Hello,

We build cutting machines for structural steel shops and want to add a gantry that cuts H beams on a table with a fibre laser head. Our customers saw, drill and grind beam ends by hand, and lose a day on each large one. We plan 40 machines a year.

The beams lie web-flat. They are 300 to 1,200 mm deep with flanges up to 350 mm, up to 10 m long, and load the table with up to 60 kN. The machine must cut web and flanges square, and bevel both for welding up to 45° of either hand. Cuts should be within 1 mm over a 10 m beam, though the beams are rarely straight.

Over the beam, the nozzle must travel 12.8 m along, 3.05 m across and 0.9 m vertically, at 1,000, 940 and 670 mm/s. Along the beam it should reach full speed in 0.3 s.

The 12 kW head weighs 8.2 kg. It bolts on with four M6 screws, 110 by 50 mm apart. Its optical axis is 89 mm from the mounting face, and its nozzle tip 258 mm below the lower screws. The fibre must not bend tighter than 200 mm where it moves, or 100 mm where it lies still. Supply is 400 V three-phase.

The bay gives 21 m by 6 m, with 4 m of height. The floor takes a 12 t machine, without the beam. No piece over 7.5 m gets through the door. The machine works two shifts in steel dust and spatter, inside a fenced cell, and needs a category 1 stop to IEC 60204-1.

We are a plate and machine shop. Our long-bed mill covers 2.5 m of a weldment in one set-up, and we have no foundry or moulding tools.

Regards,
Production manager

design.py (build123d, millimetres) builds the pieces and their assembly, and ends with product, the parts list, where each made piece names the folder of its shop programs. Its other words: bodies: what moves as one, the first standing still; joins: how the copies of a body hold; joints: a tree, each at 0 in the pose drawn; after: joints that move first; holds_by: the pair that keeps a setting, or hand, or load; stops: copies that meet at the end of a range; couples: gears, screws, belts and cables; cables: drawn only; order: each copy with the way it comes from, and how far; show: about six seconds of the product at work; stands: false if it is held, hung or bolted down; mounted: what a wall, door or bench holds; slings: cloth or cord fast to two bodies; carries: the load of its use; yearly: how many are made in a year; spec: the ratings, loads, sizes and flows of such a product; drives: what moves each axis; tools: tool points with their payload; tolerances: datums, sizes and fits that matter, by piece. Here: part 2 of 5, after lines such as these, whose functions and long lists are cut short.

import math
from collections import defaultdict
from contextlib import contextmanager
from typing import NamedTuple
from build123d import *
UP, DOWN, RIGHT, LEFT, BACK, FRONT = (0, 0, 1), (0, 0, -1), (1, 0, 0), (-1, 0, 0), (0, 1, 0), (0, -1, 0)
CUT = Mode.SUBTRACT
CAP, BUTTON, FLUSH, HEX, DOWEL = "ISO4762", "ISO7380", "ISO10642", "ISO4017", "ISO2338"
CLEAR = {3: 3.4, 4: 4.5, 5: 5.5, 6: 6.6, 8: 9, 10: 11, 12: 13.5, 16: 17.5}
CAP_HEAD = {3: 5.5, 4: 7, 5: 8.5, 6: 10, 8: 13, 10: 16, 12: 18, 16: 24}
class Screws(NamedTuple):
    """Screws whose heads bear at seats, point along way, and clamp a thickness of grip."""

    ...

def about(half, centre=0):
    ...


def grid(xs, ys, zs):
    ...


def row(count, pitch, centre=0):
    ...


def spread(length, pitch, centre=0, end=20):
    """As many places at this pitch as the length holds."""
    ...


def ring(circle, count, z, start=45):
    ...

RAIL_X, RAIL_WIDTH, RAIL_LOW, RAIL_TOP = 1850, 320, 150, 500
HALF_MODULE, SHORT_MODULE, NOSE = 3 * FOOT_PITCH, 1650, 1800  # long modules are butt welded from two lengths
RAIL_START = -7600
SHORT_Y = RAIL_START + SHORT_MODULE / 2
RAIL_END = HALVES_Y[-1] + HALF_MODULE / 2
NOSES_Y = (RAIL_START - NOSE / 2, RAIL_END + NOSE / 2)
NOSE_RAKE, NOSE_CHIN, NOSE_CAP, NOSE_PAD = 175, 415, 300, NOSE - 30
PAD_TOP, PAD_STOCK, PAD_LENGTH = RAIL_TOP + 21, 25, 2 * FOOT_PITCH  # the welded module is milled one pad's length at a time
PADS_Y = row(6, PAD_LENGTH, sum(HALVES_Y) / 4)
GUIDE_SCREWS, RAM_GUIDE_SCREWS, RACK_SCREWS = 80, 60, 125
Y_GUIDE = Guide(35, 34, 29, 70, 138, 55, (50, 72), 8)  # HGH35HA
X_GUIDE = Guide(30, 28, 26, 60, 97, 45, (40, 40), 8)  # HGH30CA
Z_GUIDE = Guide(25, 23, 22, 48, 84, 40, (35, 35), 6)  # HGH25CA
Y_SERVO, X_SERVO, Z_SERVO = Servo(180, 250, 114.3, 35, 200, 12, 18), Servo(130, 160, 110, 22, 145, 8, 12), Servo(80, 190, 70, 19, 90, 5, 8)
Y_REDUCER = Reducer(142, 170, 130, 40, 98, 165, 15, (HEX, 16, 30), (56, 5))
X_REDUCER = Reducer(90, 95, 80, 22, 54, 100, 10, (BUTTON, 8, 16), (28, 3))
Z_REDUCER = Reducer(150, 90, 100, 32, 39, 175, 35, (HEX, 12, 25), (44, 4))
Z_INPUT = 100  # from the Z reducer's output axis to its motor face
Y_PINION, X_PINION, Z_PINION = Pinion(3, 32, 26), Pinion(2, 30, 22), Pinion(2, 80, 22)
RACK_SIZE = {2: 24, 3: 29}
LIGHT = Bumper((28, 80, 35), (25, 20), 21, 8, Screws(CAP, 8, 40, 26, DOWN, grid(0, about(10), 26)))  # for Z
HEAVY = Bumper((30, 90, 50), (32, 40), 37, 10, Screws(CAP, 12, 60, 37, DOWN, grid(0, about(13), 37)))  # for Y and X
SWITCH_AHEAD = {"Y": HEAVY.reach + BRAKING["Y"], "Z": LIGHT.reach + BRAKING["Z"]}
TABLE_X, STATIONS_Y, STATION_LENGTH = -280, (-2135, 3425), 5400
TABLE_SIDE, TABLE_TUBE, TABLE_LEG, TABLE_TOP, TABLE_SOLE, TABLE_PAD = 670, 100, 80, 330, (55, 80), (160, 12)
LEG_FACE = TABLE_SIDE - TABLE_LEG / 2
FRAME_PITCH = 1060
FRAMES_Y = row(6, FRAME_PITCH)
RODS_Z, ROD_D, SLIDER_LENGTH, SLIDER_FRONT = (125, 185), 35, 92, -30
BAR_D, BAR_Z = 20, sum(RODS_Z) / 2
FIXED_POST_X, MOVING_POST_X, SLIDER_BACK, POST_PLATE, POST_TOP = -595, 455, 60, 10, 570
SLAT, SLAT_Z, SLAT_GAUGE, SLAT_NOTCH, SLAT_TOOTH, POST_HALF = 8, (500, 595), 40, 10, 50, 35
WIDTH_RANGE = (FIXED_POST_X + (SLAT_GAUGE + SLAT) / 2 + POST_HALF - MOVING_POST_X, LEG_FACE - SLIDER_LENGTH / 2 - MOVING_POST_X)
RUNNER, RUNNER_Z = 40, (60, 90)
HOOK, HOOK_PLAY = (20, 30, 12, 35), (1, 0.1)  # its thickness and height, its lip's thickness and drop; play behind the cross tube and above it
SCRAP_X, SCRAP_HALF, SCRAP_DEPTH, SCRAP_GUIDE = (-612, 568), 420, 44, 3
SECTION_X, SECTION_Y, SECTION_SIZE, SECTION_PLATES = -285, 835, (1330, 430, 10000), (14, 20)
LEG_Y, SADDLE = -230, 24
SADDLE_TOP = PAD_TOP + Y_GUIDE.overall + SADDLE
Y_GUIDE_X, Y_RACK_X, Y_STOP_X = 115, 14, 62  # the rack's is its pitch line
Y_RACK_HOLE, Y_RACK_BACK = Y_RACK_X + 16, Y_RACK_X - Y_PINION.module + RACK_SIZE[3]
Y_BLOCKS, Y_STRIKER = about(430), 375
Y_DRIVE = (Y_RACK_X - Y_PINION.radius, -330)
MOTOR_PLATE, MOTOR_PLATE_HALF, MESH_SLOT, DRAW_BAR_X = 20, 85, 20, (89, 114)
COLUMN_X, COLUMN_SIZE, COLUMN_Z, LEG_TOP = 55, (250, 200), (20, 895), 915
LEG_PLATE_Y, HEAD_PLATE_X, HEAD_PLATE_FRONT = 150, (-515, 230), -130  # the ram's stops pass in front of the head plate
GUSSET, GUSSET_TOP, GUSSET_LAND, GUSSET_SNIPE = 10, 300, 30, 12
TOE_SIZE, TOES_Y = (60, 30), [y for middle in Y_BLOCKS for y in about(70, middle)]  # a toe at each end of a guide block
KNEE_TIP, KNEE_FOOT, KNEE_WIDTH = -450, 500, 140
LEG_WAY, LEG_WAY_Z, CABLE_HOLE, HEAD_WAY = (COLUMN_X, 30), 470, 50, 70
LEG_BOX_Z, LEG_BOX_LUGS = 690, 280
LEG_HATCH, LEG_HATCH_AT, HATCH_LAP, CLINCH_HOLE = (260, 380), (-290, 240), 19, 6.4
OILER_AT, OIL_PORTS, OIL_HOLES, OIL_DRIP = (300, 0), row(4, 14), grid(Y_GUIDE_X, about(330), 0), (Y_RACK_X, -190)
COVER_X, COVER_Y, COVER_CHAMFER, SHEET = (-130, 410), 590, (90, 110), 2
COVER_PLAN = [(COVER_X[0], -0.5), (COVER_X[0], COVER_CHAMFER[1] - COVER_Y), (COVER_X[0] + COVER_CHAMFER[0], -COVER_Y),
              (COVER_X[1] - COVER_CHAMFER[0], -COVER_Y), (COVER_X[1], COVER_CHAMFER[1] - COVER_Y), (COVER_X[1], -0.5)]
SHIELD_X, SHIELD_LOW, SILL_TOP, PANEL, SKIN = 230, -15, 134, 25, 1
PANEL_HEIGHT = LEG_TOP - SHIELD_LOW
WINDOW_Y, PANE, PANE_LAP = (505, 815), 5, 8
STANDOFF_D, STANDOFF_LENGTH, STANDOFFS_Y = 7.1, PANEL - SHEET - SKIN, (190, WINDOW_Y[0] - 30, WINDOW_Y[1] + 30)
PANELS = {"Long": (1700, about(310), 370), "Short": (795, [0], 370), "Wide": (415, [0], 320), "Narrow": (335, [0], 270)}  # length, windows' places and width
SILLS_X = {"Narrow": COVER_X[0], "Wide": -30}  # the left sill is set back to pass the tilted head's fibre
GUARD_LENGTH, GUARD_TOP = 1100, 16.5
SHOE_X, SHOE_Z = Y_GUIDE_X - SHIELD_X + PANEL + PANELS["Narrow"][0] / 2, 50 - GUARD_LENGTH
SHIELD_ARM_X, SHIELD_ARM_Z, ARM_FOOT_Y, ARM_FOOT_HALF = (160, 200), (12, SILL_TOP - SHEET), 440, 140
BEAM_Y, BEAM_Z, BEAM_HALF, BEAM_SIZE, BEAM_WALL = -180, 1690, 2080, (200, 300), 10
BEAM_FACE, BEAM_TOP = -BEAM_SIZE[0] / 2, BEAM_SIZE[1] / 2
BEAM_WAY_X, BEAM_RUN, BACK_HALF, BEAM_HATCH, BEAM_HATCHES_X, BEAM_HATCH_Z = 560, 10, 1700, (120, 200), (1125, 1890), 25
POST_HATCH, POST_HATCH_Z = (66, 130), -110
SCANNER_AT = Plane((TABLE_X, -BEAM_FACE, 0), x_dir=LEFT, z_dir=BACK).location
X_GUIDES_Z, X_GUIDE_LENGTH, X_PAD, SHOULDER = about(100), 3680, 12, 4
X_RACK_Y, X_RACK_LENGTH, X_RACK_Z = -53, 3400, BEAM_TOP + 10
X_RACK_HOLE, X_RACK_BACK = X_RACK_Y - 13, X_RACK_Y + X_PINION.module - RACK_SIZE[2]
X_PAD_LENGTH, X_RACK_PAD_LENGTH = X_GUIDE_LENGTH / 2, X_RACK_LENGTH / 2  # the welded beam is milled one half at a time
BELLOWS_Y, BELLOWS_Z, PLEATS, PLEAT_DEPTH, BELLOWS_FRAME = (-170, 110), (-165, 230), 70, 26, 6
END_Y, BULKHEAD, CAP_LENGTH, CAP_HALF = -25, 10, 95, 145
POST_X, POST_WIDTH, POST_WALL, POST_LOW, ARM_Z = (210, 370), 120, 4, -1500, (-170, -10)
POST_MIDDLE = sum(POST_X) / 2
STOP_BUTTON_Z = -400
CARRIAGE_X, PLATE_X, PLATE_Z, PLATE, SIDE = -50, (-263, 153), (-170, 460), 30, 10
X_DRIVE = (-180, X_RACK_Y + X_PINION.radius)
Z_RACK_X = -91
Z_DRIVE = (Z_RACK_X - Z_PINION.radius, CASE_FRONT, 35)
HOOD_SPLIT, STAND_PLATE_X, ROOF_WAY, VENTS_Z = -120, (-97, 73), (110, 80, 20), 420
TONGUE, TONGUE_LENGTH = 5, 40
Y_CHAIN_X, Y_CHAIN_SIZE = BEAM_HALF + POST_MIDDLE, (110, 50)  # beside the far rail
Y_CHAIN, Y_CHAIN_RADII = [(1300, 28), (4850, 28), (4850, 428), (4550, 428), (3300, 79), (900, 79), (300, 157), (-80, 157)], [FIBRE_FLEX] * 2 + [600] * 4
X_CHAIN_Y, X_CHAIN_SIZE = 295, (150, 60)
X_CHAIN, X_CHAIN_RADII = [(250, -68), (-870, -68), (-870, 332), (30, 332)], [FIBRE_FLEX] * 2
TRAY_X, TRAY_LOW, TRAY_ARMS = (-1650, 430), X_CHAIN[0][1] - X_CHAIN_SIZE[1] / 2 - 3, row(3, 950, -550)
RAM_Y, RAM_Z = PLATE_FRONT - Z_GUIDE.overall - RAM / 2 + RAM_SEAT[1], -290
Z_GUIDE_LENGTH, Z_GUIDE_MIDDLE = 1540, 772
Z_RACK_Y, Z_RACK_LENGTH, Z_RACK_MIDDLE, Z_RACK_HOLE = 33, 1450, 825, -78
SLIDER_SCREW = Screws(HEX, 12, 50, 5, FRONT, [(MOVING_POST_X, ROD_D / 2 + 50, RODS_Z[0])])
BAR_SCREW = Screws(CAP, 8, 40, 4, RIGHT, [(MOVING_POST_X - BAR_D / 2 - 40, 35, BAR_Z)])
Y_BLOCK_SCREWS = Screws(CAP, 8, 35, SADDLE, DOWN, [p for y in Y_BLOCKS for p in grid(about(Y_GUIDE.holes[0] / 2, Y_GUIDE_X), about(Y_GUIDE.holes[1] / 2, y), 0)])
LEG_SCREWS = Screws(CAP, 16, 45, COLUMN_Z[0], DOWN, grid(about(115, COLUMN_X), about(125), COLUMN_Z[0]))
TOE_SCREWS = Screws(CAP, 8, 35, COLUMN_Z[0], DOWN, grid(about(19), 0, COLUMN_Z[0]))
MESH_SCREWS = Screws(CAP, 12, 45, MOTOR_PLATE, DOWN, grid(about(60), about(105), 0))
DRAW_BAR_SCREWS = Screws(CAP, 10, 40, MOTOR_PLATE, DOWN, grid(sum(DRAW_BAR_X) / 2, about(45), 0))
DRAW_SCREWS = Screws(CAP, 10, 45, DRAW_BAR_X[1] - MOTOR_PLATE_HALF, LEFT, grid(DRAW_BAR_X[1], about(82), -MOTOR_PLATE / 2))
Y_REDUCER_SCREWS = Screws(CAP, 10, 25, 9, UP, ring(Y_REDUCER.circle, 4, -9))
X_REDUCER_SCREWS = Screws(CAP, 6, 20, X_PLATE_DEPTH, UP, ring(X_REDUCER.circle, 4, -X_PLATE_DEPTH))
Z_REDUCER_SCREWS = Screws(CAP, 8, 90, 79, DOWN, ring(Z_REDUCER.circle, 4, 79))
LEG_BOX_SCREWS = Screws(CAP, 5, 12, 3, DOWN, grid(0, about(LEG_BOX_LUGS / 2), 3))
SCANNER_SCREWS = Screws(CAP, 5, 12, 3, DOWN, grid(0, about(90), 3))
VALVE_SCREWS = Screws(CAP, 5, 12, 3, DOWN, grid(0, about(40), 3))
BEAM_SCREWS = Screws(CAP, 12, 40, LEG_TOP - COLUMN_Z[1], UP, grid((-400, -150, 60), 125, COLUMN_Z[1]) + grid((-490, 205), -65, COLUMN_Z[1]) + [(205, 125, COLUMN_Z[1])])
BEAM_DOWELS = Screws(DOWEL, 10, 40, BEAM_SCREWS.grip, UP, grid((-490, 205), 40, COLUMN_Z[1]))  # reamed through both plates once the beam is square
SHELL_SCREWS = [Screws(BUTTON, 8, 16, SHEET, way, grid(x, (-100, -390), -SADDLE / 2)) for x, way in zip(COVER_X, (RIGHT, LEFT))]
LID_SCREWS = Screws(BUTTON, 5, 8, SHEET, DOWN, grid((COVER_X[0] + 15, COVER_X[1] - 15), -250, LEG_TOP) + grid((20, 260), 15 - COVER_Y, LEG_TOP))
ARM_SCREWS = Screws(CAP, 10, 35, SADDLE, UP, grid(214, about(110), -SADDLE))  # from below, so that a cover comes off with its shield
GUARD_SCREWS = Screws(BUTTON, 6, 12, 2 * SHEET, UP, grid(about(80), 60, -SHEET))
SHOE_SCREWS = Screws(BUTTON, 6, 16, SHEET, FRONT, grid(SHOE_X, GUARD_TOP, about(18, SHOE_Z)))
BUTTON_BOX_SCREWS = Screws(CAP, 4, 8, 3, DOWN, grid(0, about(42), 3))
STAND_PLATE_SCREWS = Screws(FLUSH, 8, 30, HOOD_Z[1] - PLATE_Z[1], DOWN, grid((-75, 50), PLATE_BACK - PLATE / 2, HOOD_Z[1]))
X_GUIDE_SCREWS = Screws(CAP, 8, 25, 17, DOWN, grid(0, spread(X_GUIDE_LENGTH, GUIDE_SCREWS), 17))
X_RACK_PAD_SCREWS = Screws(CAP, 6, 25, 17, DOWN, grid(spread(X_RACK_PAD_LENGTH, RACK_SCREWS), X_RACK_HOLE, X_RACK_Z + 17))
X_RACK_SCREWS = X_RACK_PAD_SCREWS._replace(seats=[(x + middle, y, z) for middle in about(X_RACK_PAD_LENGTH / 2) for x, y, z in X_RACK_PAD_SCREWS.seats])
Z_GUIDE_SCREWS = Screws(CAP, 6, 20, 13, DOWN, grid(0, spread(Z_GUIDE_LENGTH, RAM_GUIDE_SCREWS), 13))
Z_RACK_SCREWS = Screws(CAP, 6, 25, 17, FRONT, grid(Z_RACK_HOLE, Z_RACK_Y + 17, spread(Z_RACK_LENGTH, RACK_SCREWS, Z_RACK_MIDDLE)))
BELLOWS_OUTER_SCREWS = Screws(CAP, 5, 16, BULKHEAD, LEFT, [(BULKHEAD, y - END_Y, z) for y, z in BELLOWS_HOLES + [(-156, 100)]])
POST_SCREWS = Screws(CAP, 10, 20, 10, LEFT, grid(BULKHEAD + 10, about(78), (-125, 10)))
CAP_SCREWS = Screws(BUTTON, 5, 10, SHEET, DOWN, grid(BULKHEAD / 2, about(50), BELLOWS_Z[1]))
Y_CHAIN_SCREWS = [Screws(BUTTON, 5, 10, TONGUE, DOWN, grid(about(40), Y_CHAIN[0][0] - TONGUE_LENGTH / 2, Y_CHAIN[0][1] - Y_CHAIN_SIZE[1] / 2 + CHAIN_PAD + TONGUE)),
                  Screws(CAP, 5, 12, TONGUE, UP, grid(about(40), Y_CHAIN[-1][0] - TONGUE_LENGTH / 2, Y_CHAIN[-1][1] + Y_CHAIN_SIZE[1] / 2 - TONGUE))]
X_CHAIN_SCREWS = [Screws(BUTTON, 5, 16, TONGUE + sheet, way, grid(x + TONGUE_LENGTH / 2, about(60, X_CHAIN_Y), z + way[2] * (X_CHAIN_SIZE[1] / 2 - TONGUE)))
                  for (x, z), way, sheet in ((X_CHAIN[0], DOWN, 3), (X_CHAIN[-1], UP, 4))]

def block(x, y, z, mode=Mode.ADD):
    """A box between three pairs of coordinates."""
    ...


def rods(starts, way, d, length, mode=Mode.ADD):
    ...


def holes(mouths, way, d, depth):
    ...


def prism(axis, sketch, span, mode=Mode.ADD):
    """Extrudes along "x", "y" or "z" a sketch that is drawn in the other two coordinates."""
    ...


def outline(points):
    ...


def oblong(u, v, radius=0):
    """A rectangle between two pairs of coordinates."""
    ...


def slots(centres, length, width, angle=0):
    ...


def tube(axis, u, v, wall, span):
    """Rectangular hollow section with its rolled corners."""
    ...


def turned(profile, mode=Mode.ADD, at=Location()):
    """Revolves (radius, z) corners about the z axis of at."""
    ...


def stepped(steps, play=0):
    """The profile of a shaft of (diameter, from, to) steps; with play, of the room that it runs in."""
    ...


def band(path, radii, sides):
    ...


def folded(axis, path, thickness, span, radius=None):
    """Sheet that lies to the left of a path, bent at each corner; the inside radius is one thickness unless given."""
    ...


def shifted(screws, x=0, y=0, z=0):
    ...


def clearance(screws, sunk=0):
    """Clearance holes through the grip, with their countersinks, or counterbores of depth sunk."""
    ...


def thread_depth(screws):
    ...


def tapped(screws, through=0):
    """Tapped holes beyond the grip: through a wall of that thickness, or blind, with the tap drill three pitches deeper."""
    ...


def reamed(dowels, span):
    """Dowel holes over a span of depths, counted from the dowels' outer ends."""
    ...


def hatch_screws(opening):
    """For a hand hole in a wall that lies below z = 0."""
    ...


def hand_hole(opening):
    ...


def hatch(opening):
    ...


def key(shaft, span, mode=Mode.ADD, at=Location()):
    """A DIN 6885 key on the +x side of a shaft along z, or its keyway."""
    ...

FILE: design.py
def make_table_baffle():
    span = (-TABLE_LEG / 2 - SHEET, -TABLE_LEG / 2)
    with BuildPart() as part:
        block(about(LEG_FACE + 20), span, (RUNNER_Z[1], TABLE_TOP - TABLE_TUBE))
        prism("y", slots([(MOVING_POST_X + sum(WIDTH_RANGE) / 2, BAR_Z)], WIDTH_RANGE[1] - WIDTH_RANGE[0] + 2 * BAR_D, BAR_D + 6), span, CUT)
    return part.part


def make_slider_rod():
    with BuildPart() as part:
        Cylinder(ROD_D / 2, 2 * TABLE_SIDE - TABLE_LEG, rotation=(0, 90, 0))
    return part.part


def make_slider():
    """Slid along its rods to suit the section's width, and clamped."""
    with BuildPart() as part:
        block(about(SLIDER_LENGTH / 2), (SLIDER_FRONT, SLIDER_BACK), about(60, BAR_Z))
        holes(grid(-SLIDER_LENGTH / 2, 0, RODS_Z), RIGHT, ROD_D + 0.5, SLIDER_LENGTH)
        holes([(0, SLIDER_FRONT, BAR_Z)], BACK, BAR_D + 0.5, SLIDER_BACK - SLIDER_FRONT)
        holes([(0, BAR_SCREW.seats[0][1], BAR_Z)], LEFT, BAR_SCREW.d, SLIDER_LENGTH / 2)
        holes([(0, SLIDER_BACK, RODS_Z[0])], FRONT, SLIDER_SCREW.d, SLIDER_BACK)
    return part.part


def make_handle_bar():
    """Pushes three sliders at once, midway between their rods; a screw holds it in the middle one, and it floats in the others."""
    with BuildPart() as part:
        rods([(0, SLIDER_FRONT - FRAME_PITCH, BAR_Z)], BACK, BAR_D, 2 * FRAME_PITCH + SLIDER_BACK - SLIDER_FRONT)
    return part.part


def slat_post(low):
    """Two slots for the slats, and teeth on the edge that faces the flange."""
    teeth = [p for z in row(5, 40, POST_TOP - 115) for p in ((POST_HALF, z - 20), (53, z - 3), (53, z + 3))]
    with BuildPart() as part:
        prism("y", outline([(-POST_HALF, low), (POST_HALF, low), *teeth, (POST_HALF, POST_TOP - 15), (POST_HALF, POST_TOP), (-POST_HALF, POST_TOP)]), about(POST_PLATE / 2))
        for x in about(SLAT_GAUGE / 2):
            block(about(SLAT / 2 + 0.4, x), about(POST_PLATE), (SLAT_Z[0] + SLAT_NOTCH, POST_TOP), CUT)
    return part.part


def make_fixed_post():
    return slat_post(TABLE_TOP)


def make_moving_post():
    return slat_post(BAR_Z + BAR_D)


def make_post_hook():
    """Hangs a moving post on its cross tube, so that the rods mainly guide it."""
    (thickness, height, lip, drop), (behind, above) = HOOK, HOOK_PLAY
    back, low = -TABLE_TUBE / 2 - behind, TABLE_TOP + above
    with BuildPart() as part:
        prism("x", outline([(back - lip, low - drop), (back, low - drop), (back, low), (SLIDER_BACK, low), (SLIDER_BACK, low + height), (back - lip, low + height)]), about(thickness / 2))
    return part.part


def make_slat():
    low, high = SLAT_Z
    tips = spread(STATION_LENGTH / 2, SLAT_TOOTH, STATION_LENGTH / 4, 30)
    teeth = [p for y in tips for p in ((y - SLAT_TOOTH / 2, POST_TOP), (y - 3, high), (y + 3, high))]
    with BuildPart() as part:
        prism("x", outline([(teeth[0][0], low), *teeth, (tips[-1] + SLAT_TOOTH / 2, POST_TOP), (tips[-1] + SLAT_TOOTH / 2, low)]), about(SLAT / 2))
        for y in FRAMES_Y[3:]:
            block(about(SLAT), about(POST_PLATE / 2 + 1.5, y), (low, low + SLAT_NOTCH), CUT)
    return part.part


def pan(x, y, depth, thickness):
    """A sheet on z = 0 with its four edges folded up; the corners stay open."""
    relief = 2 * thickness + 0.5
    folded("y", [(x[0], depth), (x[0], 0), (x[1], 0), (x[1], depth)], thickness, (y[0] + relief, y[1] - relief))
    folded("x", [(y[0], depth), (y[0], 0), (y[1], 0), (y[1], depth)], thickness, (x[0] + relief, x[1] - relief))


def make_scrap_tray():
    with BuildPart() as part:
        pan(SCRAP_X, about(SCRAP_HALF), SCRAP_DEPTH, SHEET)
    return part.part


def make_tray_guide():
    """Carries a scrap tray over its whole draw; the upper lip keeps it from tipping."""
    lip, web, low, top = SCRAP_HALF - 24, SCRAP_HALF + 6, -SCRAP_GUIDE, SCRAP_DEPTH + 2 + SCRAP_GUIDE
    with BuildPart() as part:
        folded("x", [(lip, low), (web, low), (web, top), (lip, top)], SCRAP_GUIDE, about(LEG_FACE))
    return part.part


def make_tray_stop():
    with BuildPart() as part:
        block((SCRAP_X[0] - 10, SCRAP_X[0]), about(100), (-SCRAP_GUIDE, 30 - SCRAP_GUIDE))
    return part.part


def make_tray_handle():
    wall, grip = SCRAP_X[1], SCRAP_X[1] + 45
    with BuildPart() as part:
        folded("z", [(wall, -80), (grip, -80), (grip, 80), (wall, 80)], SCRAP_GUIDE, (15, 40))
    return part.part


def make_h_section():
    (width, height, length), (web, flange) = SECTION_SIZE, SECTION_PLATES
    with BuildPart() as part:
        Box(width, length, web)
        with GridLocations(width - flange, 0, 2, 1):
            Box(flange, length, height)
    return part.part


# ---- Guides, racks and drives
def rail_section(guide, play=0):
    w, h = guide.width / 2 + play, guide.height
    half = [(w, 0), (w, 0.3 * h), (w - 4, 0.45 * h), (w - 4, 0.6 * h), (w, 0.75 * h), (w, h - 2), (w - 2, h + play)]
    return outline(half + [(-x, z) for x, z in half[::-1]])


def guide_rail(guide, span, screws):
    with BuildPart() as part:
        prism("y", rail_section(guide), span)
        clearance(screws, guide.height - screws.grip)
    return part.part


def block_screws(guide):
    return Screws(CAP, guide.thread, guide.thread + 1, 0, DOWN, grid(about(guide.holes[0] / 2), about(guide.holes[1] / 2), guide.overall))


def guide_block(guide):
    with BuildPart() as part:
        block(about(guide.block_width / 2), about(guide.block_length / 2 - 14), (7, guide.overall))
        block(about(guide.block_width / 2 - 1), about(guide.block_length / 2), (8, guide.overall - 1))  # end caps with wipers
        prism("y", rail_section(guide, 0.03), about(guide.block_length), CUT)
        tapped(block_screws(guide), thread_depth(block_screws(guide)))
    return part.part


RAIL_LENGTHS = [(SHORT_MODULE, SHORT_Y)] + [(PAD_LENGTH, y) for y in PADS_Y]
Y_GUIDE_SCREWS = Screws(CAP, 8, 35, 20, DOWN, grid(0, [y for length, middle in RAIL_LENGTHS + [(NOSE_PAD, y) for y in NOSES_Y] for y in spread(length, GUIDE_SCREWS, middle)], 20))
Y_RACK_SCREWS = Screws(CAP, 8, 35, 20, DOWN, grid(Y_RACK_HOLE, [y for length, middle in RAIL_LENGTHS for y in spread(length, RACK_SCREWS, middle)], 20))


def make_y_guide_rail():  # butted lengths drawn as one
    return guide_rail(Y_GUIDE, (RAIL_START - NOSE + 15, RAIL_END + NOSE - 15), Y_GUIDE_SCREWS)


def make_x_guide_rail():
    return guide_rail(X_GUIDE, about(X_GUIDE_LENGTH / 2), X_GUIDE_SCREWS)


def make_z_guide_rail():
    return guide_rail(Z_GUIDE, about(Z_GUIDE_LENGTH / 2), Z_GUIDE_SCREWS)


def make_y_guide_block():
    return guide_block(Y_GUIDE)


def make_x_guide_block():
    return guide_block(X_GUIDE)


def make_z_guide_block():
    return guide_block(Z_GUIDE)


def rack_corners(module, span, gap_at):
    """(along, toward the pinion) corners of a 20 degree rack whose pitch line is at 0, with a tooth space at gap_at."""
    pitch, flank = math.pi * module, math.tan(math.radians(20)) * module
    mouth, floor, back = pitch / 4 + flank, pitch / 4 - 1.25 * flank, module - RACK_SIZE[module]
    spaces = range(math.ceil((span[0] - gap_at) / pitch + 0.5), math.floor((span[1] - gap_at) / pitch + 0.5))
    teeth = [(gap_at + k * pitch + u, v) for k in spaces for u, v in ((-mouth, module), (-floor, -1.25 * module), (floor, -1.25 * module), (mouth, module))]
    return [(span[0], back), (span[0], module), *teeth, (span[1], module), (span[1], back)]


def y_rack(hand):  # butted lengths drawn as one
    with BuildPart() as part:
        corners = rack_corners(Y_PINION.module, (RAIL_START, RAIL_END), LEG_Y + Y_DRIVE[1])
        prism("z", outline([(hand * (Y_RACK_X - v), u) for u, v in corners]), (0, RACK_SIZE[3]))
        clearance(shifted(Y_RACK_SCREWS, (hand - 1) * Y_RACK_HOLE), 9)
    return part.part


def make_left_y_rack():
    return y_rack(-1)


def make_right_y_rack():
    return y_rack(1)


def make_x_rack():  # two butted lengths drawn as one
    with BuildPart() as part:
        corners = rack_corners(X_PINION.module, about(X_RACK_LENGTH / 2), CARRIAGE_X + X_DRIVE[0])
        prism("z", outline([(u, X_RACK_Y + v) for u, v in corners]), (X_RACK_Z, X_RACK_Z + RACK_SIZE[2]))
        clearance(X_RACK_SCREWS, 7)
    return part.part


def make_z_rack():
    with BuildPart() as part:
        corners = rack_corners(Z_PINION.module, about(Z_RACK_LENGTH / 2, Z_RACK_MIDDLE), Z_DRIVE[2] - RAM_Z)
        prism("y", outline([(Z_RACK_X - v, u) for u, v in corners]), (Z_RACK_Y, Z_RACK_Y + RACK_SIZE[2]))
        clearance(Z_RACK_SCREWS, 7)
    return part.part


def pinion(gear, reducer):
    """Involute teeth, one of them on +x, on the end of the reducer's keyed shaft."""
    base = gear.radius * math.cos(math.radians(20))
    root, tip = gear.radius - 1.25 * gear.module, gear.radius + gear.module

    def involute(r):
        pressure = math.acos(min(base / r, 1))
        return math.tan(pressure) - pressure

    def flank(tooth, side, r):
        half = (math.pi / 2 - 0.04) / gear.teeth + involute(gear.radius) - involute(r)
        turn = 2 * math.pi * tooth / gear.teeth + side * half
        return r * math.cos(turn), r * math.sin(turn)

    span = (-reducer.reach, gear.width - reducer.reach)
    radii = (root, max(base, gear.radius - gear.module), gear.radius - gear.module / 2, gear.radius, gear.radius + gear.module / 2, tip)
    with BuildPart() as part:
        with BuildSketch(Plane.XY.offset(span[0])):
            with BuildLine():
                for k in range(gear.teeth):
                    Spline([flank(k, -1, r) for r in radii[1:]])
                    Line(flank(k, -1, tip), flank(k, 1, tip))
                    Spline([flank(k, 1, r) for r in radii[:0:-1]])
                    Polyline(flank(k, 1, radii[1]), flank(k, 1, root), flank(k + 1, -1, root), flank(k + 1, -1, radii[1]))
            make_face()
            Circle(reducer.shaft / 2 - 0.01, mode=CUT)
        extrude(amount=gear.width)
        key(reducer.shaft, span, CUT)
    return part.part


def make_y_pinion():
    return pinion(Y_PINION, Y_REDUCER)


def make_x_pinion():
    return pinion(X_PINION, X_REDUCER)


def make_z_pinion():
    return pinion(Z_PINION, Z_REDUCER)


def servo_screws(servo):
    return Screws(CAP, servo.screw, {12: 35, 8: 25, 5: 16}[servo.screw], servo.plate, DOWN, ring(servo.circle, 4, servo.plate))


def rotor_steps(servo):
    return [(servo.shaft, -1.6 * servo.shaft, 25), (0.5 * servo.flange, 25, 0.65 * servo.length), (servo.shaft, 0.65 * servo.length, 0.85 * servo.length)]


def servo_case(servo):
    """Flange on z = 0, shaft toward -z; power and encoder plugs on +y."""
    half, corner = servo.flange / 2, (servo.circle / 2 - CAP_HEAD[servo.screw] / 2 - 3) * math.sqrt(2) - servo.flange / 2
    with BuildPart() as part:
        prism("z", oblong(about(half), about(half), 6), (0, servo.plate))
        prism("z", outline([(half, corner), (corner, half), (-corner, half), (-half, corner), (-half, -corner), (-corner, -half), (corner, -half), (half, -corner)]), (servo.plate, 0.8 * servo.length))
        rods([(0, 0, 0.8 * servo.length)], UP, 0.8 * servo.flange, 0.2 * servo.length)
        rods([(0, 0, 0)], DOWN, servo.spigot - 0.03, 3)
        rods(grid(0, 0, (0.68 * servo.length, 0.9 * servo.length)), BACK, 24, half + 18)
        turned(stepped(rotor_steps(servo), 0.03), CUT)
        clearance(servo_screws(servo))
    return part.part


def servo_rotor(servo):
    with BuildPart() as part:
        turned(stepped(rotor_steps(servo)))
        key(servo.shaft, (-1.5 * servo.shaft, -10))
    return part.part


def input_steps(servo, reach):
    """From the motor's face: the sun or hypoid pinion, and the clamping hub."""
    return [(0.7 * servo.shaft, -reach, -1.6 * servo.shaft - 5), (servo.shaft + 32, -1.6 * servo.shaft - 5, -8)]


def hub_screw(servo):
    return Screws(CAP, 5, 16, 7.75, BACK, [(-servo.shaft / 2 - 6, -7, -17)])


def reducer_input(servo, reach):
    with BuildPart() as part:
        turned(stepped(input_steps(servo, reach)))
        holes([(0, 0, 0)], DOWN, servo.shaft, 1.6 * servo.shaft + 1)
        key(servo.shaft, (-1.6 * servo.shaft, 0), CUT)
        block((-servo.shaft - 10, 0), about(0.75), (-1.6 * servo.shaft, 0), CUT)
        clearance(hub_screw(servo), 30)
        tapped(hub_screw(servo), 30)
    return part.part


def motor_seat(servo, reach, at):
    """What a reducer's adapter has for its motor: pilot bore, room for the input, four threads, and a way in for the hex key."""
    turned(stepped(input_steps(servo, reach), 0.03), CUT, at)
    turned(stepped([(servo.shaft + 10, -9, -4), (servo.spigot, -4, 0)]), CUT, at)
    with Locations(at):
        tapped(servo_screws(servo), thread_depth(servo_screws(servo)))
        holes(hub_screw(servo).seats, FRONT, 11, servo.flange)


def output_steps(reducer):
    return [(reducer.shaft, -reducer.reach, 12), (0.66 * reducer.flange, 12, 0.45 * reducer.height)]


def planetary_case(reducer, servo, screws):
    with BuildPart() as part:
        prism("z", oblong(about(reducer.flange / 2), about(reducer.flange / 2), 6), (0, 0.3 * reducer.height))
        rods([(0, 0, 0)], UP, reducer.flange - 4, reducer.height)
        prism("z", oblong(about(servo.flange / 2), about(servo.flange / 2), 6), (0.8 * reducer.height, reducer.height))
        rods([(0, 0, 0)], DOWN, reducer.pilot - 0.03, 10)
        turned(stepped(output_steps(reducer), 0.03), CUT)
        motor_seat(servo, 0.7 * reducer.height, Pos(0, 0, reducer.height))
        tapped(screws, thread_depth(screws))
    return part.part


def end_screw(reducer):
    """Holds the pinion on, in the shaft's DIN 332 centre thread."""
    washer = reducer.end_washer[1]
    return Screws(*reducer.end_screw, washer, UP, [(0, 0, -reducer.reach - washer)])


def end_washer(reducer):
    with BuildPart() as part:
        rods([(0, 0, -reducer.reach)], DOWN, *reducer.end_washer)
        clearance(end_screw(reducer))
    return part.part


def make_y_end_washer():
    return end_washer(Y_REDUCER)


def make_x_end_washer():
    return end_washer(X_REDUCER)


def make_z_end_washer():
    return end_washer(Z_REDUCER)


def planetary_output(reducer, servo, gear):
    with BuildPart() as part:
        turned(stepped(output_steps(reducer)))
        holes([(0, 0, 0.3 * reducer.height - 1)], UP, 0.7 * servo.shaft + 1, reducer.height)
        key(reducer.shaft, (1 - reducer.reach, gear.width - reducer.reach))
        tapped(end_screw(reducer))
    return part.part


def make_y_servo():
    return servo_case(Y_SERVO)


def make_x_servo():
    return servo_case(X_SERVO)


def make_z_servo():
    return servo_case(Z_SERVO)


def make_y_rotor():
    return servo_rotor(Y_SERVO)


def make_x_rotor():
    return servo_rotor(X_SERVO)


def make_z_rotor():
    return servo_rotor(Z_SERVO)


def make_y_reducer():
    return planetary_case(Y_REDUCER, Y_SERVO, Y_REDUCER_SCREWS)


def make_x_reducer():
    return planetary_case(X_REDUCER, X_SERVO, X_REDUCER_SCREWS)


def make_y_reducer_output():
    return planetary_output(Y_REDUCER, Y_SERVO, Y_PINION)


def make_x_reducer_output():
    return planetary_output(X_REDUCER, X_SERVO, X_PINION)


def make_y_reducer_input():
    return reducer_input(Y_SERVO, 0.7 * Y_REDUCER.height)


def make_x_reducer_input():
    return reducer_input(X_SERVO, 0.7 * X_REDUCER.height)


Z_WHEEL = [(Z_REDUCER.shaft, -Z_REDUCER.reach, 25), (100, 25, 65), (40, 65, Z_REDUCER.height - 4)]
Z_MOTOR_SEAT = Pos(0, Z_INPUT, Z_REDUCER.height / 2) * Rot(-90, 0, 0)


def make_z_reducer():
    half = Z_REDUCER.flange / 2
    with BuildPart() as part:
        prism("z", oblong(about(half), about(half), 14), (0, Z_REDUCER.height))
        block(about(Z_SERVO.flange / 2), (half, Z_INPUT), about(Z_SERVO.flange / 2, Z_REDUCER.height / 2))
        rods([(0, 0, 0)], DOWN, Z_REDUCER.pilot - 0.03, 8)
        turned(stepped([(64, Z_REDUCER.height - 18, Z_REDUCER.height - 3), (115, Z_REDUCER.height - 3, Z_REDUCER.height)]), CUT)
        turned(stepped(Z_WHEEL, 0.03), CUT)
        motor_seat(Z_SERVO, Z_INPUT - 49, Z_MOTOR_SEAT)
        clearance(Z_REDUCER_SCREWS, Z_REDUCER.height - Z_REDUCER_SCREWS.grip)
    return part.part


def make_z_reducer_output():
    with BuildPart() as part:
        turned(stepped(Z_WHEEL))
        key(Z_REDUCER.shaft, (1 - Z_REDUCER.reach, Z_PINION.width - Z_REDUCER.reach))
        tapped(end_screw(Z_REDUCER))
    return part.part


def make_z_reducer_input():
    return reducer_input(Z_SERVO, Z_INPUT - 50.5)


def buffer_studs(bumper):
    return [Screws(CAP, bumper.stud, 10, 0, (0, -end, 0), [(0, end * bumper.size[1] / 2, bumper.centre)]) for end in (-1, 1)]


def striker(bumper):
    width, length, height = bumper.size
    with BuildPart() as part:
        block(about(width / 2), about(length / 2), (0, height))
        clearance(bumper.screws, height - bumper.screws.grip)
        for stud in buffer_studs(bumper):
            tapped(stud)
    return part.part


def stud_buffer(bumper):
    with BuildPart() as part:
        turned(stepped([(bumper.stud, -10, 0), (bumper.buffer[0], 0, bumper.buffer[1])]))
    return part.part


def make_striker():
    return striker(LIGHT)


def make_heavy_striker():
    return striker(HEAVY)


def make_buffer():
    return stud_buffer(LIGHT)


def make_heavy_buffer():
    return stud_buffer(HEAVY)


def make_limit_switch():
    with BuildPart() as part:
        turned(stepped([(18, 0, 60), (12, 60, 72)]))
    return part.part


def make_switch_nut():
    return hexagon_nut(18, 24, 4)


def grommet(width, height, radius, wall):
    """Lines an opening in a wall that lies below z = 0."""
    def opening(grown):
        return oblong(about(width / 2 + grown), about(height / 2 + grown), radius + grown) if width > 2 * radius else Face(Wire.make_circle(radius + grown))

    with BuildPart() as part:
        for grown, span in ((1.5, (0, 3)), (0, (-wall, 0)), (1.5, (-wall - 3, -wall))):
            prism("z", opening(grown), span)
        prism("z", opening(-2.5), (-wall - 3, 3), CUT)
    return part.part


def make_grommet():
    return grommet(CABLE_HOLE, CABLE_HOLE, CABLE_HOLE / 2, BEAM_WALL)


def make_roof_grommet():
    return grommet(*ROOF_WAY, STAND_PLATE_SCREWS.grip)


def make_beam_grommet():
    return grommet(*ROOF_WAY, BEAM_WALL)


# ---- Legs
def cover_outline(inset):
    """The front half of the leg cover's plan, drawn in by inset."""
    (x0, x1), (across, back) = COVER_X, COVER_CHAMFER
    return [(x0 + inset, back - COVER_Y + inset), (x0 + across + inset, inset - COVER_Y), (x1 - across - inset, inset - COVER_Y), (x1 - inset, back - COVER_Y + inset)]


def make_saddle():
    half = cover_outline(SHEET)
    with BuildPart() as part:
        prism("z", outline(half + [(x, -y) for x, y in half[::-1]]), (-SADDLE, 0))
        for y in about(300):
            prism("z", oblong((230, 350), about(160, y), 30), (-SADDLE, 0), CUT)
        holes([(*Y_DRIVE, 0)], DOWN, 115, SADDLE)
        clearance(Y_BLOCK_SCREWS)
        tapped(LEG_SCREWS, SADDLE)
        for y in TOES_Y:
            tapped(shifted(TOE_SCREWS, Y_GUIDE_X, y), SADDLE)
        for screws in (MESH_SCREWS, DRAW_BAR_SCREWS):
            tapped(shifted(screws, *Y_DRIVE, MOTOR_PLATE), SADDLE)
        tapped(shifted(HEAVY.screws, Y_STOP_X, Y_STRIKER), SADDLE)
        tapped(shifted(VALVE_SCREWS, *OILER_AT), SADDLE)
        for y in about(ARM_FOOT_Y):
            clearance(shifted(ARM_SCREWS, y=y))
        holes(grid(Y_STOP_X, about(SWITCH_AHEAD["Y"], Y_STRIKER), 0), DOWN, 18, SADDLE)
        holes([*OIL_HOLES, (*OIL_DRIP, 0)], DOWN, 11, SADDLE)
        for screws in SHELL_SCREWS:
            tapped(screws._replace(seats=[(x, end * y, z) for x, y, z in screws.seats for end in (-1, 1)]))
    return part.part

def make_pinion_guard():
    mouth, half = Y_PINION.radius - 8, Y_PINION.radius + 14
    with BuildPart() as part:
        folded("z", [(mouth, half), (-half, half), (-half, -half), (mouth, -half)], SHEET, (RAIL_TOP - SADDLE_TOP + 8, -SADDLE))
    return part.part


def make_motor_plate():
    """Its slots set the pinion's mesh."""
    with BuildPart() as part:
        prism("z", oblong(about(MOTOR_PLATE_HALF), about(122), 10), (-MOTOR_PLATE, 0))
        turned([(0, 0), (Y_REDUCER.pilot / 2 + 0.5, 0), (Y_REDUCER.pilot / 2, -0.5), (Y_REDUCER.pilot / 2, -MOTOR_PLATE), (0, -MOTOR_PLATE)], CUT)
        prism("z", slots([p[:2] for p in MESH_SCREWS.seats], MESH_SLOT, CLEAR[MESH_SCREWS.d]), (-MOTOR_PLATE, 0), CUT)
        clearance(Y_REDUCER_SCREWS, MOTOR_PLATE - Y_REDUCER_SCREWS.grip)
        tapped(DRAW_SCREWS)
    return part.part


def make_draw_bar():
    """Its two screws draw the motor plate toward the rack, and take the force that parts the teeth."""
    with BuildPart() as part:
        block(DRAW_BAR_X, about(95), (-MOTOR_PLATE, 0))
        clearance(DRAW_BAR_SCREWS)
        clearance(DRAW_SCREWS)
    return part.part


def make_leg_foot():
    with BuildPart() as part:
        prism("z", oblong(about(160, COLUMN_X), about(LEG_PLATE_Y), 10), (0, COLUMN_Z[0]))
        clearance(LEG_SCREWS)
    return part.part


def make_leg_column():
    half = COLUMN_SIZE[1] / 2
    with BuildPart() as part:
        tube("z", about(COLUMN_SIZE[0] / 2, COLUMN_X), about(half), 10, COLUMN_Z)
        holes([(COLUMN_X, -half, LEG_WAY_Z)], BACK, CABLE_HOLE, 2 * half)
        holes(grid(COLUMN_X, -half, about(LEG_BOX_LUGS / 2, LEG_BOX_Z)), BACK, LEG_BOX_SCREWS.d, 2 * half)
    return part.part


def make_leg_gusset():
    """Carries the leg's pitching moment out to a guide block; oil lines and the draw screws' key pass under it."""
    face, tip, low = COLUMN_SIZE[1] / 2, TOES_Y[-1] + TOE_SIZE[1] / 2, COLUMN_Z[0]
    corners = [(face + GUSSET_SNIPE, low), (tip, low), (tip, low + GUSSET_LAND), (face + GUSSET_LAND, GUSSET_TOP), (face, GUSSET_TOP), (face, low + GUSSET_SNIPE)]
    with BuildPart() as part:
        prism("x", outline(corners), about(GUSSET / 2))
    return part.part


def make_gusset_toe():
    """Faced in one plane with the leg foot."""
    with BuildPart() as part:
        block(about(TOE_SIZE[0] / 2), about(TOE_SIZE[1] / 2), (0, COLUMN_Z[0]))
        clearance(TOE_SCREWS)
    return part.part


def make_leg_head():
    with BuildPart() as part:
        prism("z", oblong(HEAD_PLATE_X, (HEAD_PLATE_FRONT, LEG_PLATE_Y), 10), (COLUMN_Z[1], LEG_TOP))
        clearance(BEAM_SCREWS)
        reamed(BEAM_DOWELS, (0, BEAM_DOWELS.grip))
        holes([(*LEG_WAY, LEG_TOP)], DOWN, HEAD_WAY, BEAM_SCREWS.grip)
    return part.part


def make_knee_plate():
    face = COLUMN_X - COLUMN_SIZE[0] / 2
    with BuildPart() as part:
        prism("y", outline([(face, KNEE_FOOT), (face, COLUMN_Z[1]), (KNEE_TIP, COLUMN_Z[1])]), about(4))
        holes([(-155, -4, 770)], BACK, 130, 8)
        holes([(-275, -4, 825)], BACK, 14, 8)
    return part.part


def make_knee_strip():
    with BuildPart() as part:
        block((12, 535), about(KNEE_WIDTH / 2), (0, 8))
    return part.part


def lugged_box(width, length, height, screws):
    """A case that stands on z = 0 on a base plate with a lug at each end."""
    block(about(width / 2), about(length / 2), (0, height))
    block(about(min(width / 2, 20)), about(screws.seats[-1][1] + 8), (0, screws.grip))
    clearance(screws)


def make_terminal_box():
    with BuildPart() as part:
        lugged_box(200, 250, 110, LEG_BOX_SCREWS)
        block(about(102), about(127), (110, 122))
    return part.part


def make_oil_pump():
    with BuildPart() as part:
        lugged_box(150, 250, 30, LEG_BOX_SCREWS)
        prism("y", oblong(about(75), (30, 150), 15), (-125, 30))
        rods([(0, 30, 90)], BACK, 80, 90)
    return part.part


def make_oil_distributor():
    with BuildPart() as part:
        lugged_box(25, 60, 30, VALVE_SCREWS)
        rods(grid(0, OIL_PORTS, 30), UP, 10, 15)
    return part.part


def make_gas_valve():
    with BuildPart() as part:
        lugged_box(50, 60, 60, VALVE_SCREWS)
        rods([(0, 0, 60)], UP, 44, 50)
    return part.part


def make_profile_scanner():
    """Looks down from the back of the crossbeam and measures the section's warp."""
    with BuildPart() as part:
        lugged_box(200, 160, 70, SCANNER_SCREWS)
        rods(grid(about(65), -80, 35), FRONT, 45, 12)
    return part.part


# ---- Leg covers and shields
def leg_hatch_at(k):
    """On the cover's inner or outer wall."""
    return Plane((COVER_X[k], *LEG_HATCH_AT), x_dir=BACK, z_dir=(LEFT, RIGHT)[k]).location


def cover_shell(mirrored, hatch_at=None):
    with BuildPart() as part:
        folded("z", COVER_PLAN, SHEET, (-SADDLE, LEG_TOP - SHEET))
        side, low = -KNEE_WIDTH / 2 - 32, KNEE_FOOT + 50
        prism("x", outline([(0, low), (0, LEG_TOP), (side, LEG_TOP), (side, low + 18), (side + 18, low)]), about(10, COVER_X[0]), CUT)
        block(about(10, COVER_X[0]), (-LEG_PLATE_Y - 2, 0), (COLUMN_Z[1] - 2, LEG_TOP), CUT)
        block((SHIELD_ARM_X[0] - 0.5, SHIELD_ARM_X[1] + 0.5), about(10, -COVER_Y), (SHIELD_ARM_Z[0] - 0.5, SHIELD_ARM_Z[1] + 0.5), CUT)
        for screws in SHELL_SCREWS:
            clearance(screws)
        if hatch_at:  # to the Y drive
            extrude(hand_hole(LEG_HATCH).moved(hatch_at), -SHEET, mode=CUT)
            with Locations(hatch_at):
                holes(hatch_screws(LEG_HATCH).seats, DOWN, CLINCH_HOLE, 2 * SHEET)
        if mirrored:
            mirror(about=Plane.XZ, mode=Mode.REPLACE)
    return part.part


def make_cover_shell():
    return cover_shell(False)


def make_mirrored_cover_shell():
    return cover_shell(True)


def make_left_hatch_shell():
    return cover_shell(True, leg_hatch_at(0))


def make_right_hatch_shell():
    return cover_shell(False, leg_hatch_at(1))


def make_leg_hatch():
    return hatch(LEG_HATCH)


def make_cover_rim():
    outer, inner, stop = cover_outline(SHEET), cover_outline(30), -LEG_PLATE_Y - 5
    with BuildPart() as part:
        prism("z", outline([(outer[0][0], stop), *outer, (outer[-1][0], -5), (inner[-1][0], -5), *inner[::-1], (inner[0][0], stop)]), about(2.5))
        tapped(shifted(LID_SCREWS, z=SHEET + 2.5 - LEG_TOP), 5)
    return part.part


def make_cover_lid():
    with BuildPart() as part:
        prism("z", outline(COVER_PLAN), about(SHEET / 2))
        block((COVER_X[0], HEAD_PLATE_X[1] + 2), (-LEG_PLATE_Y - 2, 0), about(SHEET), CUT)
        clearance(shifted(LID_SCREWS, z=SHEET / 2 - LEG_TOP))
    return part.part


def windows(panel, lap=0, depth=(0, PANEL)):
    _, places, width = PANELS[panel]
    for x in places:
        prism("z", oblong(about(width / 2 + lap, x), (WINDOW_Y[0] - lap, WINDOW_Y[1] + lap), 0 if lap else 3), depth, CUT)


def shield_tray(panel, screws=None):
    """A panel's outer skin: x along it, y up, z inward."""
    with BuildPart() as part:
        pan(about(PANELS[panel][0] / 2), (0, PANEL_HEIGHT), PANEL, SHEET)
        windows(panel)
        holes(skin_screws(panel).seats, DOWN, STANDOFF_D, PANEL)  # the standoffs' heads are flush
        if screws:
            clearance(screws)
    return part.part


def skin_screws(panel):
    span = PANELS[panel][0] - 60
    count = math.ceil(span / 420)
    return Screws(BUTTON, 5, 10, SKIN, DOWN, grid(row(count + 1, span / count), STANDOFFS_Y, PANEL))


def shield_layer(panel, depth, hole):
    block(about(PANELS[panel][0] / 2 - 2 * SHEET), (SILL_TOP - SHIELD_LOW + 1, PANEL_HEIGHT - 2 * SHEET), depth)
    windows(panel)
    holes(skin_screws(panel).seats, DOWN, hole, PANEL)


def shield_lining(panel):
    with BuildPart() as part:
        shield_layer(panel, (SHEET, PANEL - SKIN), 9)
        windows(panel, PANE_LAP + 1, (PANEL - SKIN - PANE, PANEL))
    return part.part


def shield_skin(panel):
    """Screwed to standoffs in the tray; it laps each pane all round, and holds it in the lining's rebate."""
    with BuildPart() as part:
        shield_layer(panel, (PANEL - SKIN, PANEL), CLEAR[5])
    return part.part


def shield_pane(panel):
    with BuildPart() as part:
        block(about(PANELS[panel][2] / 2 + PANE_LAP), (WINDOW_Y[0] - PANE_LAP, WINDOW_Y[1] + PANE_LAP), (PANEL - SKIN - PANE, PANEL - SKIN))
    return part.part


def sill(end, side, mirrored):
    """The box that stiffens a shield along its foot, and roofs the guide."""
    outer, inner = SHIELD_X - PANEL, SILLS_X[end]
    with BuildPart() as part:
        folded("y", [(outer, SHIELD_LOW), (outer, SILL_TOP), (inner, SILL_TOP), (inner, SHIELD_LOW)], SHEET, (-COVER_Y - PANELS[side][0], -COVER_Y))
        if mirrored:
            mirror(about=Plane.XZ, mode=Mode.REPLACE)
    return part.part


def make_long_tray():
    return shield_tray("Long")


def make_short_tray():
    return shield_tray("Short")


def make_wide_tray():
    return shield_tray("Wide")


def make_narrow_tray():
    return shield_tray("Narrow")


def make_long_lining():
    return shield_lining("Long")


def make_short_lining():
    return shield_lining("Short")


def make_wide_lining():
    return shield_lining("Wide")


def make_narrow_lining():
    return shield_lining("Narrow")


def make_long_skin():
    return shield_skin("Long")


def make_short_skin():
    return shield_skin("Short")


def make_wide_skin():
    return shield_skin("Wide")


def make_narrow_skin():
    return shield_skin("Narrow")


def make_rear_tray():
    return shield_tray("Narrow", GUARD_SCREWS)


def make_side_pane():
    return shield_pane("Long")


def make_wide_pane():
    return shield_pane("Wide")


def make_narrow_pane():
    return shield_pane("Narrow")


def make_long_narrow_sill():
    return sill("Narrow", "Long", False)


def make_short_narrow_sill():
    return sill("Narrow", "Short", True)


def make_long_wide_sill():
    return sill("Wide", "Long", True)


def make_short_wide_sill():
    return sill("Wide", "Short", False)


def shield_arm(panel):
    """Carries the shield from the saddle, inside the sill."""
    with BuildPart() as part:
        tube("y", about((SHIELD_ARM_X[1] - SHIELD_ARM_X[0]) / 2), SHIELD_ARM_Z, 3, (ARM_FOOT_Y - ARM_FOOT_HALF + 10, COVER_Y + PANELS[panel][0] - 10))
    return part.part


def make_long_shield_arm():
    return shield_arm("Long")


def make_short_shield_arm():
    return shield_arm("Short")


def make_arm_foot():
    with BuildPart() as part:
        prism("z", oblong((SHIELD_ARM_X[0] - 8, SHIELD_ARM_X[1] + 28), about(ARM_FOOT_HALF), 6), (0, SHIELD_ARM_Z[0]))
        tapped(ARM_SCREWS, SHIELD_ARM_Z[0])
    return part.part


def make_corner_post():
    with BuildPart() as part:
        tube("z", about(PANEL / 2), about(PANEL / 2), SHEET, (SHIELD_LOW, LEG_TOP))
    return part.part


def make_rail_guard():
    """Trails behind the right shield; drawn in the frame of the rear tray."""
    with BuildPart() as part:
        folded("z", [(150, -55), (150, GUARD_TOP), (-150, GUARD_TOP), (-150, -55)], SHEET, (-GUARD_LENGTH, -8))
        folded("x", [(90, 0), (GUARD_TOP - SHEET, 0), (GUARD_TOP - SHEET, -20)], SHEET, about(110))
        clearance(GUARD_SCREWS)
        clearance(SHOE_SCREWS)
    return part.part


def make_guard_shoe():
    """The rail guard's far end settles on the guide rail and glides on this."""
    with BuildPart() as part:
        block(about(15, SHOE_X), (GUARD_TOP - SHEET - 49, GUARD_TOP - SHEET), about(35, SHOE_Z))
        tapped(SHOE_SCREWS)
    return part.part


# ---- Crossbeam
def make_beam_channel():
    with BuildPart() as part:
        Box(2 * BEAM_HALF, *BEAM_SIZE)
        block(about(BEAM_HALF), (BEAM_FACE + BEAM_WALL, -BEAM_FACE), about(BEAM_TOP - BEAM_WALL), CUT)
        holes(grid(about(RAIL_X + LEG_WAY[0]), LEG_Y - BEAM_Y + LEG_WAY[1], -BEAM_TOP), UP, CABLE_HOLE, BEAM_WALL)
    return part.part


def beam_hatch_at(x):
    return Plane((x, -BEAM_FACE, BEAM_HATCH_Z), x_dir=UP, z_dir=BACK).location


def back_plate(half, hatches_x):
    block(about(half), (-BEAM_FACE - BEAM_WALL, -BEAM_FACE), about(BEAM_TOP - BEAM_WALL))
    for at in map(beam_hatch_at, hatches_x):
        extrude(hand_hole(BEAM_HATCH).moved(at), -BEAM_WALL, mode=CUT)
        with Locations(at):
            tapped(hatch_screws(BEAM_HATCH), BEAM_WALL)


def make_beam_back():
    width, height, radius = ROOF_WAY
    with BuildPart() as part:
        back_plate(BACK_HALF, about(BEAM_HATCHES_X[0]))
        prism("y", oblong(about(width / 2, BEAM_WAY_X), about(height / 2, X_CHAIN[0][1]), radius), (0, -BEAM_FACE), CUT)
        with Locations(SCANNER_AT):
            tapped(SCANNER_SCREWS, BEAM_WALL)
    return part.part


def make_beam_back_end():
    with BuildPart() as part:
        back_plate((BEAM_HALF - BACK_HALF) / 2, [0])
    return part.part


def make_beam_hatch():
    return hatch(BEAM_HATCH)


def make_beam_rib():
    with BuildPart() as part:
        Box(8, BEAM_SIZE[0] - 2 * BEAM_WALL, BEAM_SIZE[1] - 2 * BEAM_WALL)
        chamfer(part.edges().filter_by(Axis.X), 12)
        prism("x", oblong(about(65), about(110), 30), about(4), CUT)
    return part.part


def make_beam_pad():
    """Drawn in the leg's frame."""
    thickness = BEAM_Z - BEAM_TOP - SADDLE_TOP - LEG_TOP
    with BuildPart() as part:
        block(HEAD_PLATE_X, (-90, LEG_PLATE_Y), (LEG_TOP, LEG_TOP + thickness))
        tapped(BEAM_SCREWS, thickness)
        reamed(BEAM_DOWELS, (0, BEAM_DOWELS.grip + thickness))
        holes([(*LEG_WAY, LEG_TOP)], UP, HEAD_WAY, thickness)
    return part.part


def make_x_guide_pad():
    """The guide stands on the shoulder under its milled seat."""
    with BuildPart() as part:
        block(about(20), about(X_PAD_LENGTH / 2), (-X_PAD, SHOULDER))
        block((-20, X_GUIDE.width / 2), about(X_PAD_LENGTH / 2), (0, SHOULDER), CUT)
        holes(grid(0, spread(X_PAD_LENGTH, GUIDE_SCREWS), 0), DOWN, X_GUIDE_SCREWS.d, X_PAD)
    return part.part


def make_x_rack_pad():
    with BuildPart() as part:
        block(about(X_RACK_PAD_LENGTH / 2), (X_RACK_BACK - 6, X_RACK_BACK + 19), (BEAM_TOP, X_RACK_Z + SHOULDER))
        block(about(X_RACK_PAD_LENGTH / 2), (X_RACK_BACK, X_RACK_Y), (X_RACK_Z, X_RACK_Z + SHOULDER), CUT)
        tapped(X_RACK_PAD_SCREWS, X_RACK_Z - BEAM_TOP)
    return part.part


def arm_window():
    prism("x", oblong(about(50), (ARM_Z[0] + 35, ARM_Z[1] - 10), 10), (0, POST_X[0]), CUT)


def make_bulkhead():
    with BuildPart() as part:
        block((0, BULKHEAD), about(CAP_HALF - SHEET - 0.5), (ARM_Z[0], BELLOWS_Z[1] - SHEET))
        arm_window()
        tapped(POST_SCREWS, BULKHEAD)
        tapped(CAP_SCREWS)
        clearance(BELLOWS_OUTER_SCREWS)
    return part.part


def make_beam_cap():
    top = BELLOWS_Z[1]
    with BuildPart() as part:
        folded("z", [(0, -CAP_HALF), (CAP_LENGTH, -CAP_HALF), (CAP_LENGTH, CAP_HALF), (0, CAP_HALF)], SHEET, (ARM_Z[0], top - 2 * SHEET - 0.5))
        folded("y", [(CAP_LENGTH, 0), (CAP_LENGTH, top), (0, top)], SHEET, about(CAP_HALF - 2 * SHEET - 0.5))
        block(about(5, CAP_LENGTH), about(POST_WIDTH / 2 + 1), (ARM_Z[0], ARM_Z[1] + 1), CUT)
        clearance(CAP_SCREWS)
    return part.part


def make_post_flange():
    with BuildPart() as part:
        prism("x", oblong(about(95), (ARM_Z[0], ARM_Z[1] + 40), 6), (BULKHEAD, BULKHEAD + POST_SCREWS.grip))
        arm_window()
        clearance(POST_SCREWS)
    return part.part


def make_post_arm():
    with BuildPart() as part:
        tube("x", about(POST_WIDTH / 2), ARM_Z, POST_WALL, (BULKHEAD + POST_SCREWS.grip, POST_X[1]))
        prism("y", outline([(POST_X[0], ARM_Z[0]), (POST_X[1], ARM_Z[0]), (POST_X[1], ARM_Z[1])]), about(POST_WIDTH), CUT)
    return part.part


POST_HATCH_AT = Plane((POST_X[1], 0, POST_HATCH_Z), x_dir=BACK, z_dir=RIGHT).location


def post(button_side):
    tube("z", POST_X, about(POST_WIDTH / 2), POST_WALL, (POST_LOW, ARM_Z[1]))
    prism("y", outline([(POST_X[0], ARM_Z[0]), (POST_X[1], ARM_Z[1]), (POST_X[0], ARM_Z[1])]), about(POST_WIDTH), CUT)
    holes([(POST_MIDDLE, 0, STOP_BUTTON_Z)], button_side, 20, POST_WIDTH)
    holes([(POST_MIDDLE, 0, STOP_BUTTON_Z + p[1]) for p in BUTTON_BOX_SCREWS.seats], button_side, BUTTON_BOX_SCREWS.d, POST_WIDTH)


def make_left_post():
    with BuildPart() as part:
        post(FRONT)
    return part.part


def make_right_post():
    with BuildPart() as part:
        post(BACK)
        extrude(hand_hole(POST_HATCH).moved(POST_HATCH_AT), -POST_WALL, mode=CUT)  # where the lines turn into the beam
        with Locations(POST_HATCH_AT):
            tapped(hatch_screws(POST_HATCH), POST_WALL)
    return part.part


def make_post_hatch():
    return hatch(POST_HATCH)


def make_tow_plate():
    with BuildPart() as part:
        prism("z", oblong(POST_X, (-POST_WIDTH / 2, 170), 6), (POST_LOW - 8, POST_LOW))
        prism("z", oblong(about(65, POST_MIDDLE), about(45), 10), (POST_LOW - 8, POST_LOW), CUT)
        tapped(shifted(Y_CHAIN_SCREWS[1], POST_MIDDLE, -BEAM_Y - END_Y, -BEAM_Z), 8)
    return part.part


def make_stop_button():
    with BuildPart() as part:
        lugged_box(68, 68, 53, BUTTON_BOX_SCREWS)
        turned([(0, 0), (15, 0), (15, 10), (9, 10), (9, 20), (20, 20), (20, 28), (14, 33), (0, 33)], at=Pos(0, 0, 53))
    return part.part


def bellows_section(inset, thickness):
    (front, back), (low, top) = BELLOWS_Y, BELLOWS_Z
    y, z = front + inset, top - inset
    return outline([(y, low), (y + thickness, low), (y + thickness, z - thickness), (back, z - thickness), (back, z), (y, z)])


def make_bellows_frame():
    with BuildPart() as part:
        prism("x", bellows_section(0, PLEAT_DEPTH + 2), about(BELLOWS_FRAME / 2))
        tapped(shifted(BELLOWS_OUTER_SCREWS, BELLOWS_FRAME / 2, END_Y), BELLOWS_FRAME)
    return part.part


def bellows(hand):
    """An L of pleated cloth over the beam's front and top; the stiffeners in its pleats, which ride on the guides, are left out"""
    start, end = sorted((CARRIAGE_X + PLATE_X[hand > 0] + hand * (SIDE + BELLOWS_FRAME), hand * (BEAM_HALF - BELLOWS_FRAME)))
    folds = 2 * PLEATS
    with BuildPart() as part:
        creases = row(folds + 1, (end - start - 2) / folds, (start + end) / 2)
        loft([bellows_section(PLEAT_DEPTH * (k % 2), 1).moved(Plane.YZ.offset(x).location) for k, x in enumerate(creases)], ruled=True)
        for cuff in ((start, start + 1), (end - 1, end)):
            prism("x", bellows_section(0, PLEAT_DEPTH + 1), cuff)
    return part.part


def make_left_bellows():
    return bellows(-1)


def make_right_bellows():
    return bellows(1)


def make_tray_arm():
    with BuildPart() as part:
        tube("y", about(20), (TRAY_LOW - 35, TRAY_LOW), 4, (-BEAM_FACE, X_CHAIN_Y + 90))
    return part.part


def make_chain_tray():
    front, back = about(90, X_CHAIN_Y)
    with BuildPart() as part:
        folded("x", [(front, TRAY_LOW + 40), (front, TRAY_LOW), (back, TRAY_LOW), (back, TRAY_LOW + 40)], 3, TRAY_X)
        clearance(X_CHAIN_SCREWS[0])
    return part.part


def closed_chain(axis, path, radii, size, middle):
    width, height = size
    prism(axis, band(path, radii, about(height / 2)), about(width / 2, middle))
    prism(axis, band(path, radii, about(height / 2 - TONGUE)), about(width / 2 - 6, middle), CUT)


def make_y_chain():
    with BuildPart() as part:
        closed_chain("x", Y_CHAIN, Y_CHAIN_RADII, Y_CHAIN_SIZE, 0)
        for screws in Y_CHAIN_SCREWS:
            _, y, z = screws.seats[0]
            block(about(Y_CHAIN_SIZE[0] / 2), about(TONGUE_LENGTH / 2, y), (z, z + TONGUE * screws.way[2]))
            clearance(screws)
    return part.part


def make_x_chain():
    with BuildPart() as part:
        closed_chain("y", X_CHAIN, X_CHAIN_RADII, X_CHAIN_SIZE, X_CHAIN_Y)
        for screws in X_CHAIN_SCREWS:
            x, _, z = screws.seats[0]
            block(about(TONGUE_LENGTH / 2, x), about(X_CHAIN_SIZE[0] / 2, X_CHAIN_Y), (z, z + TONGUE * screws.way[2]))
            clearance(screws)
    return part.part
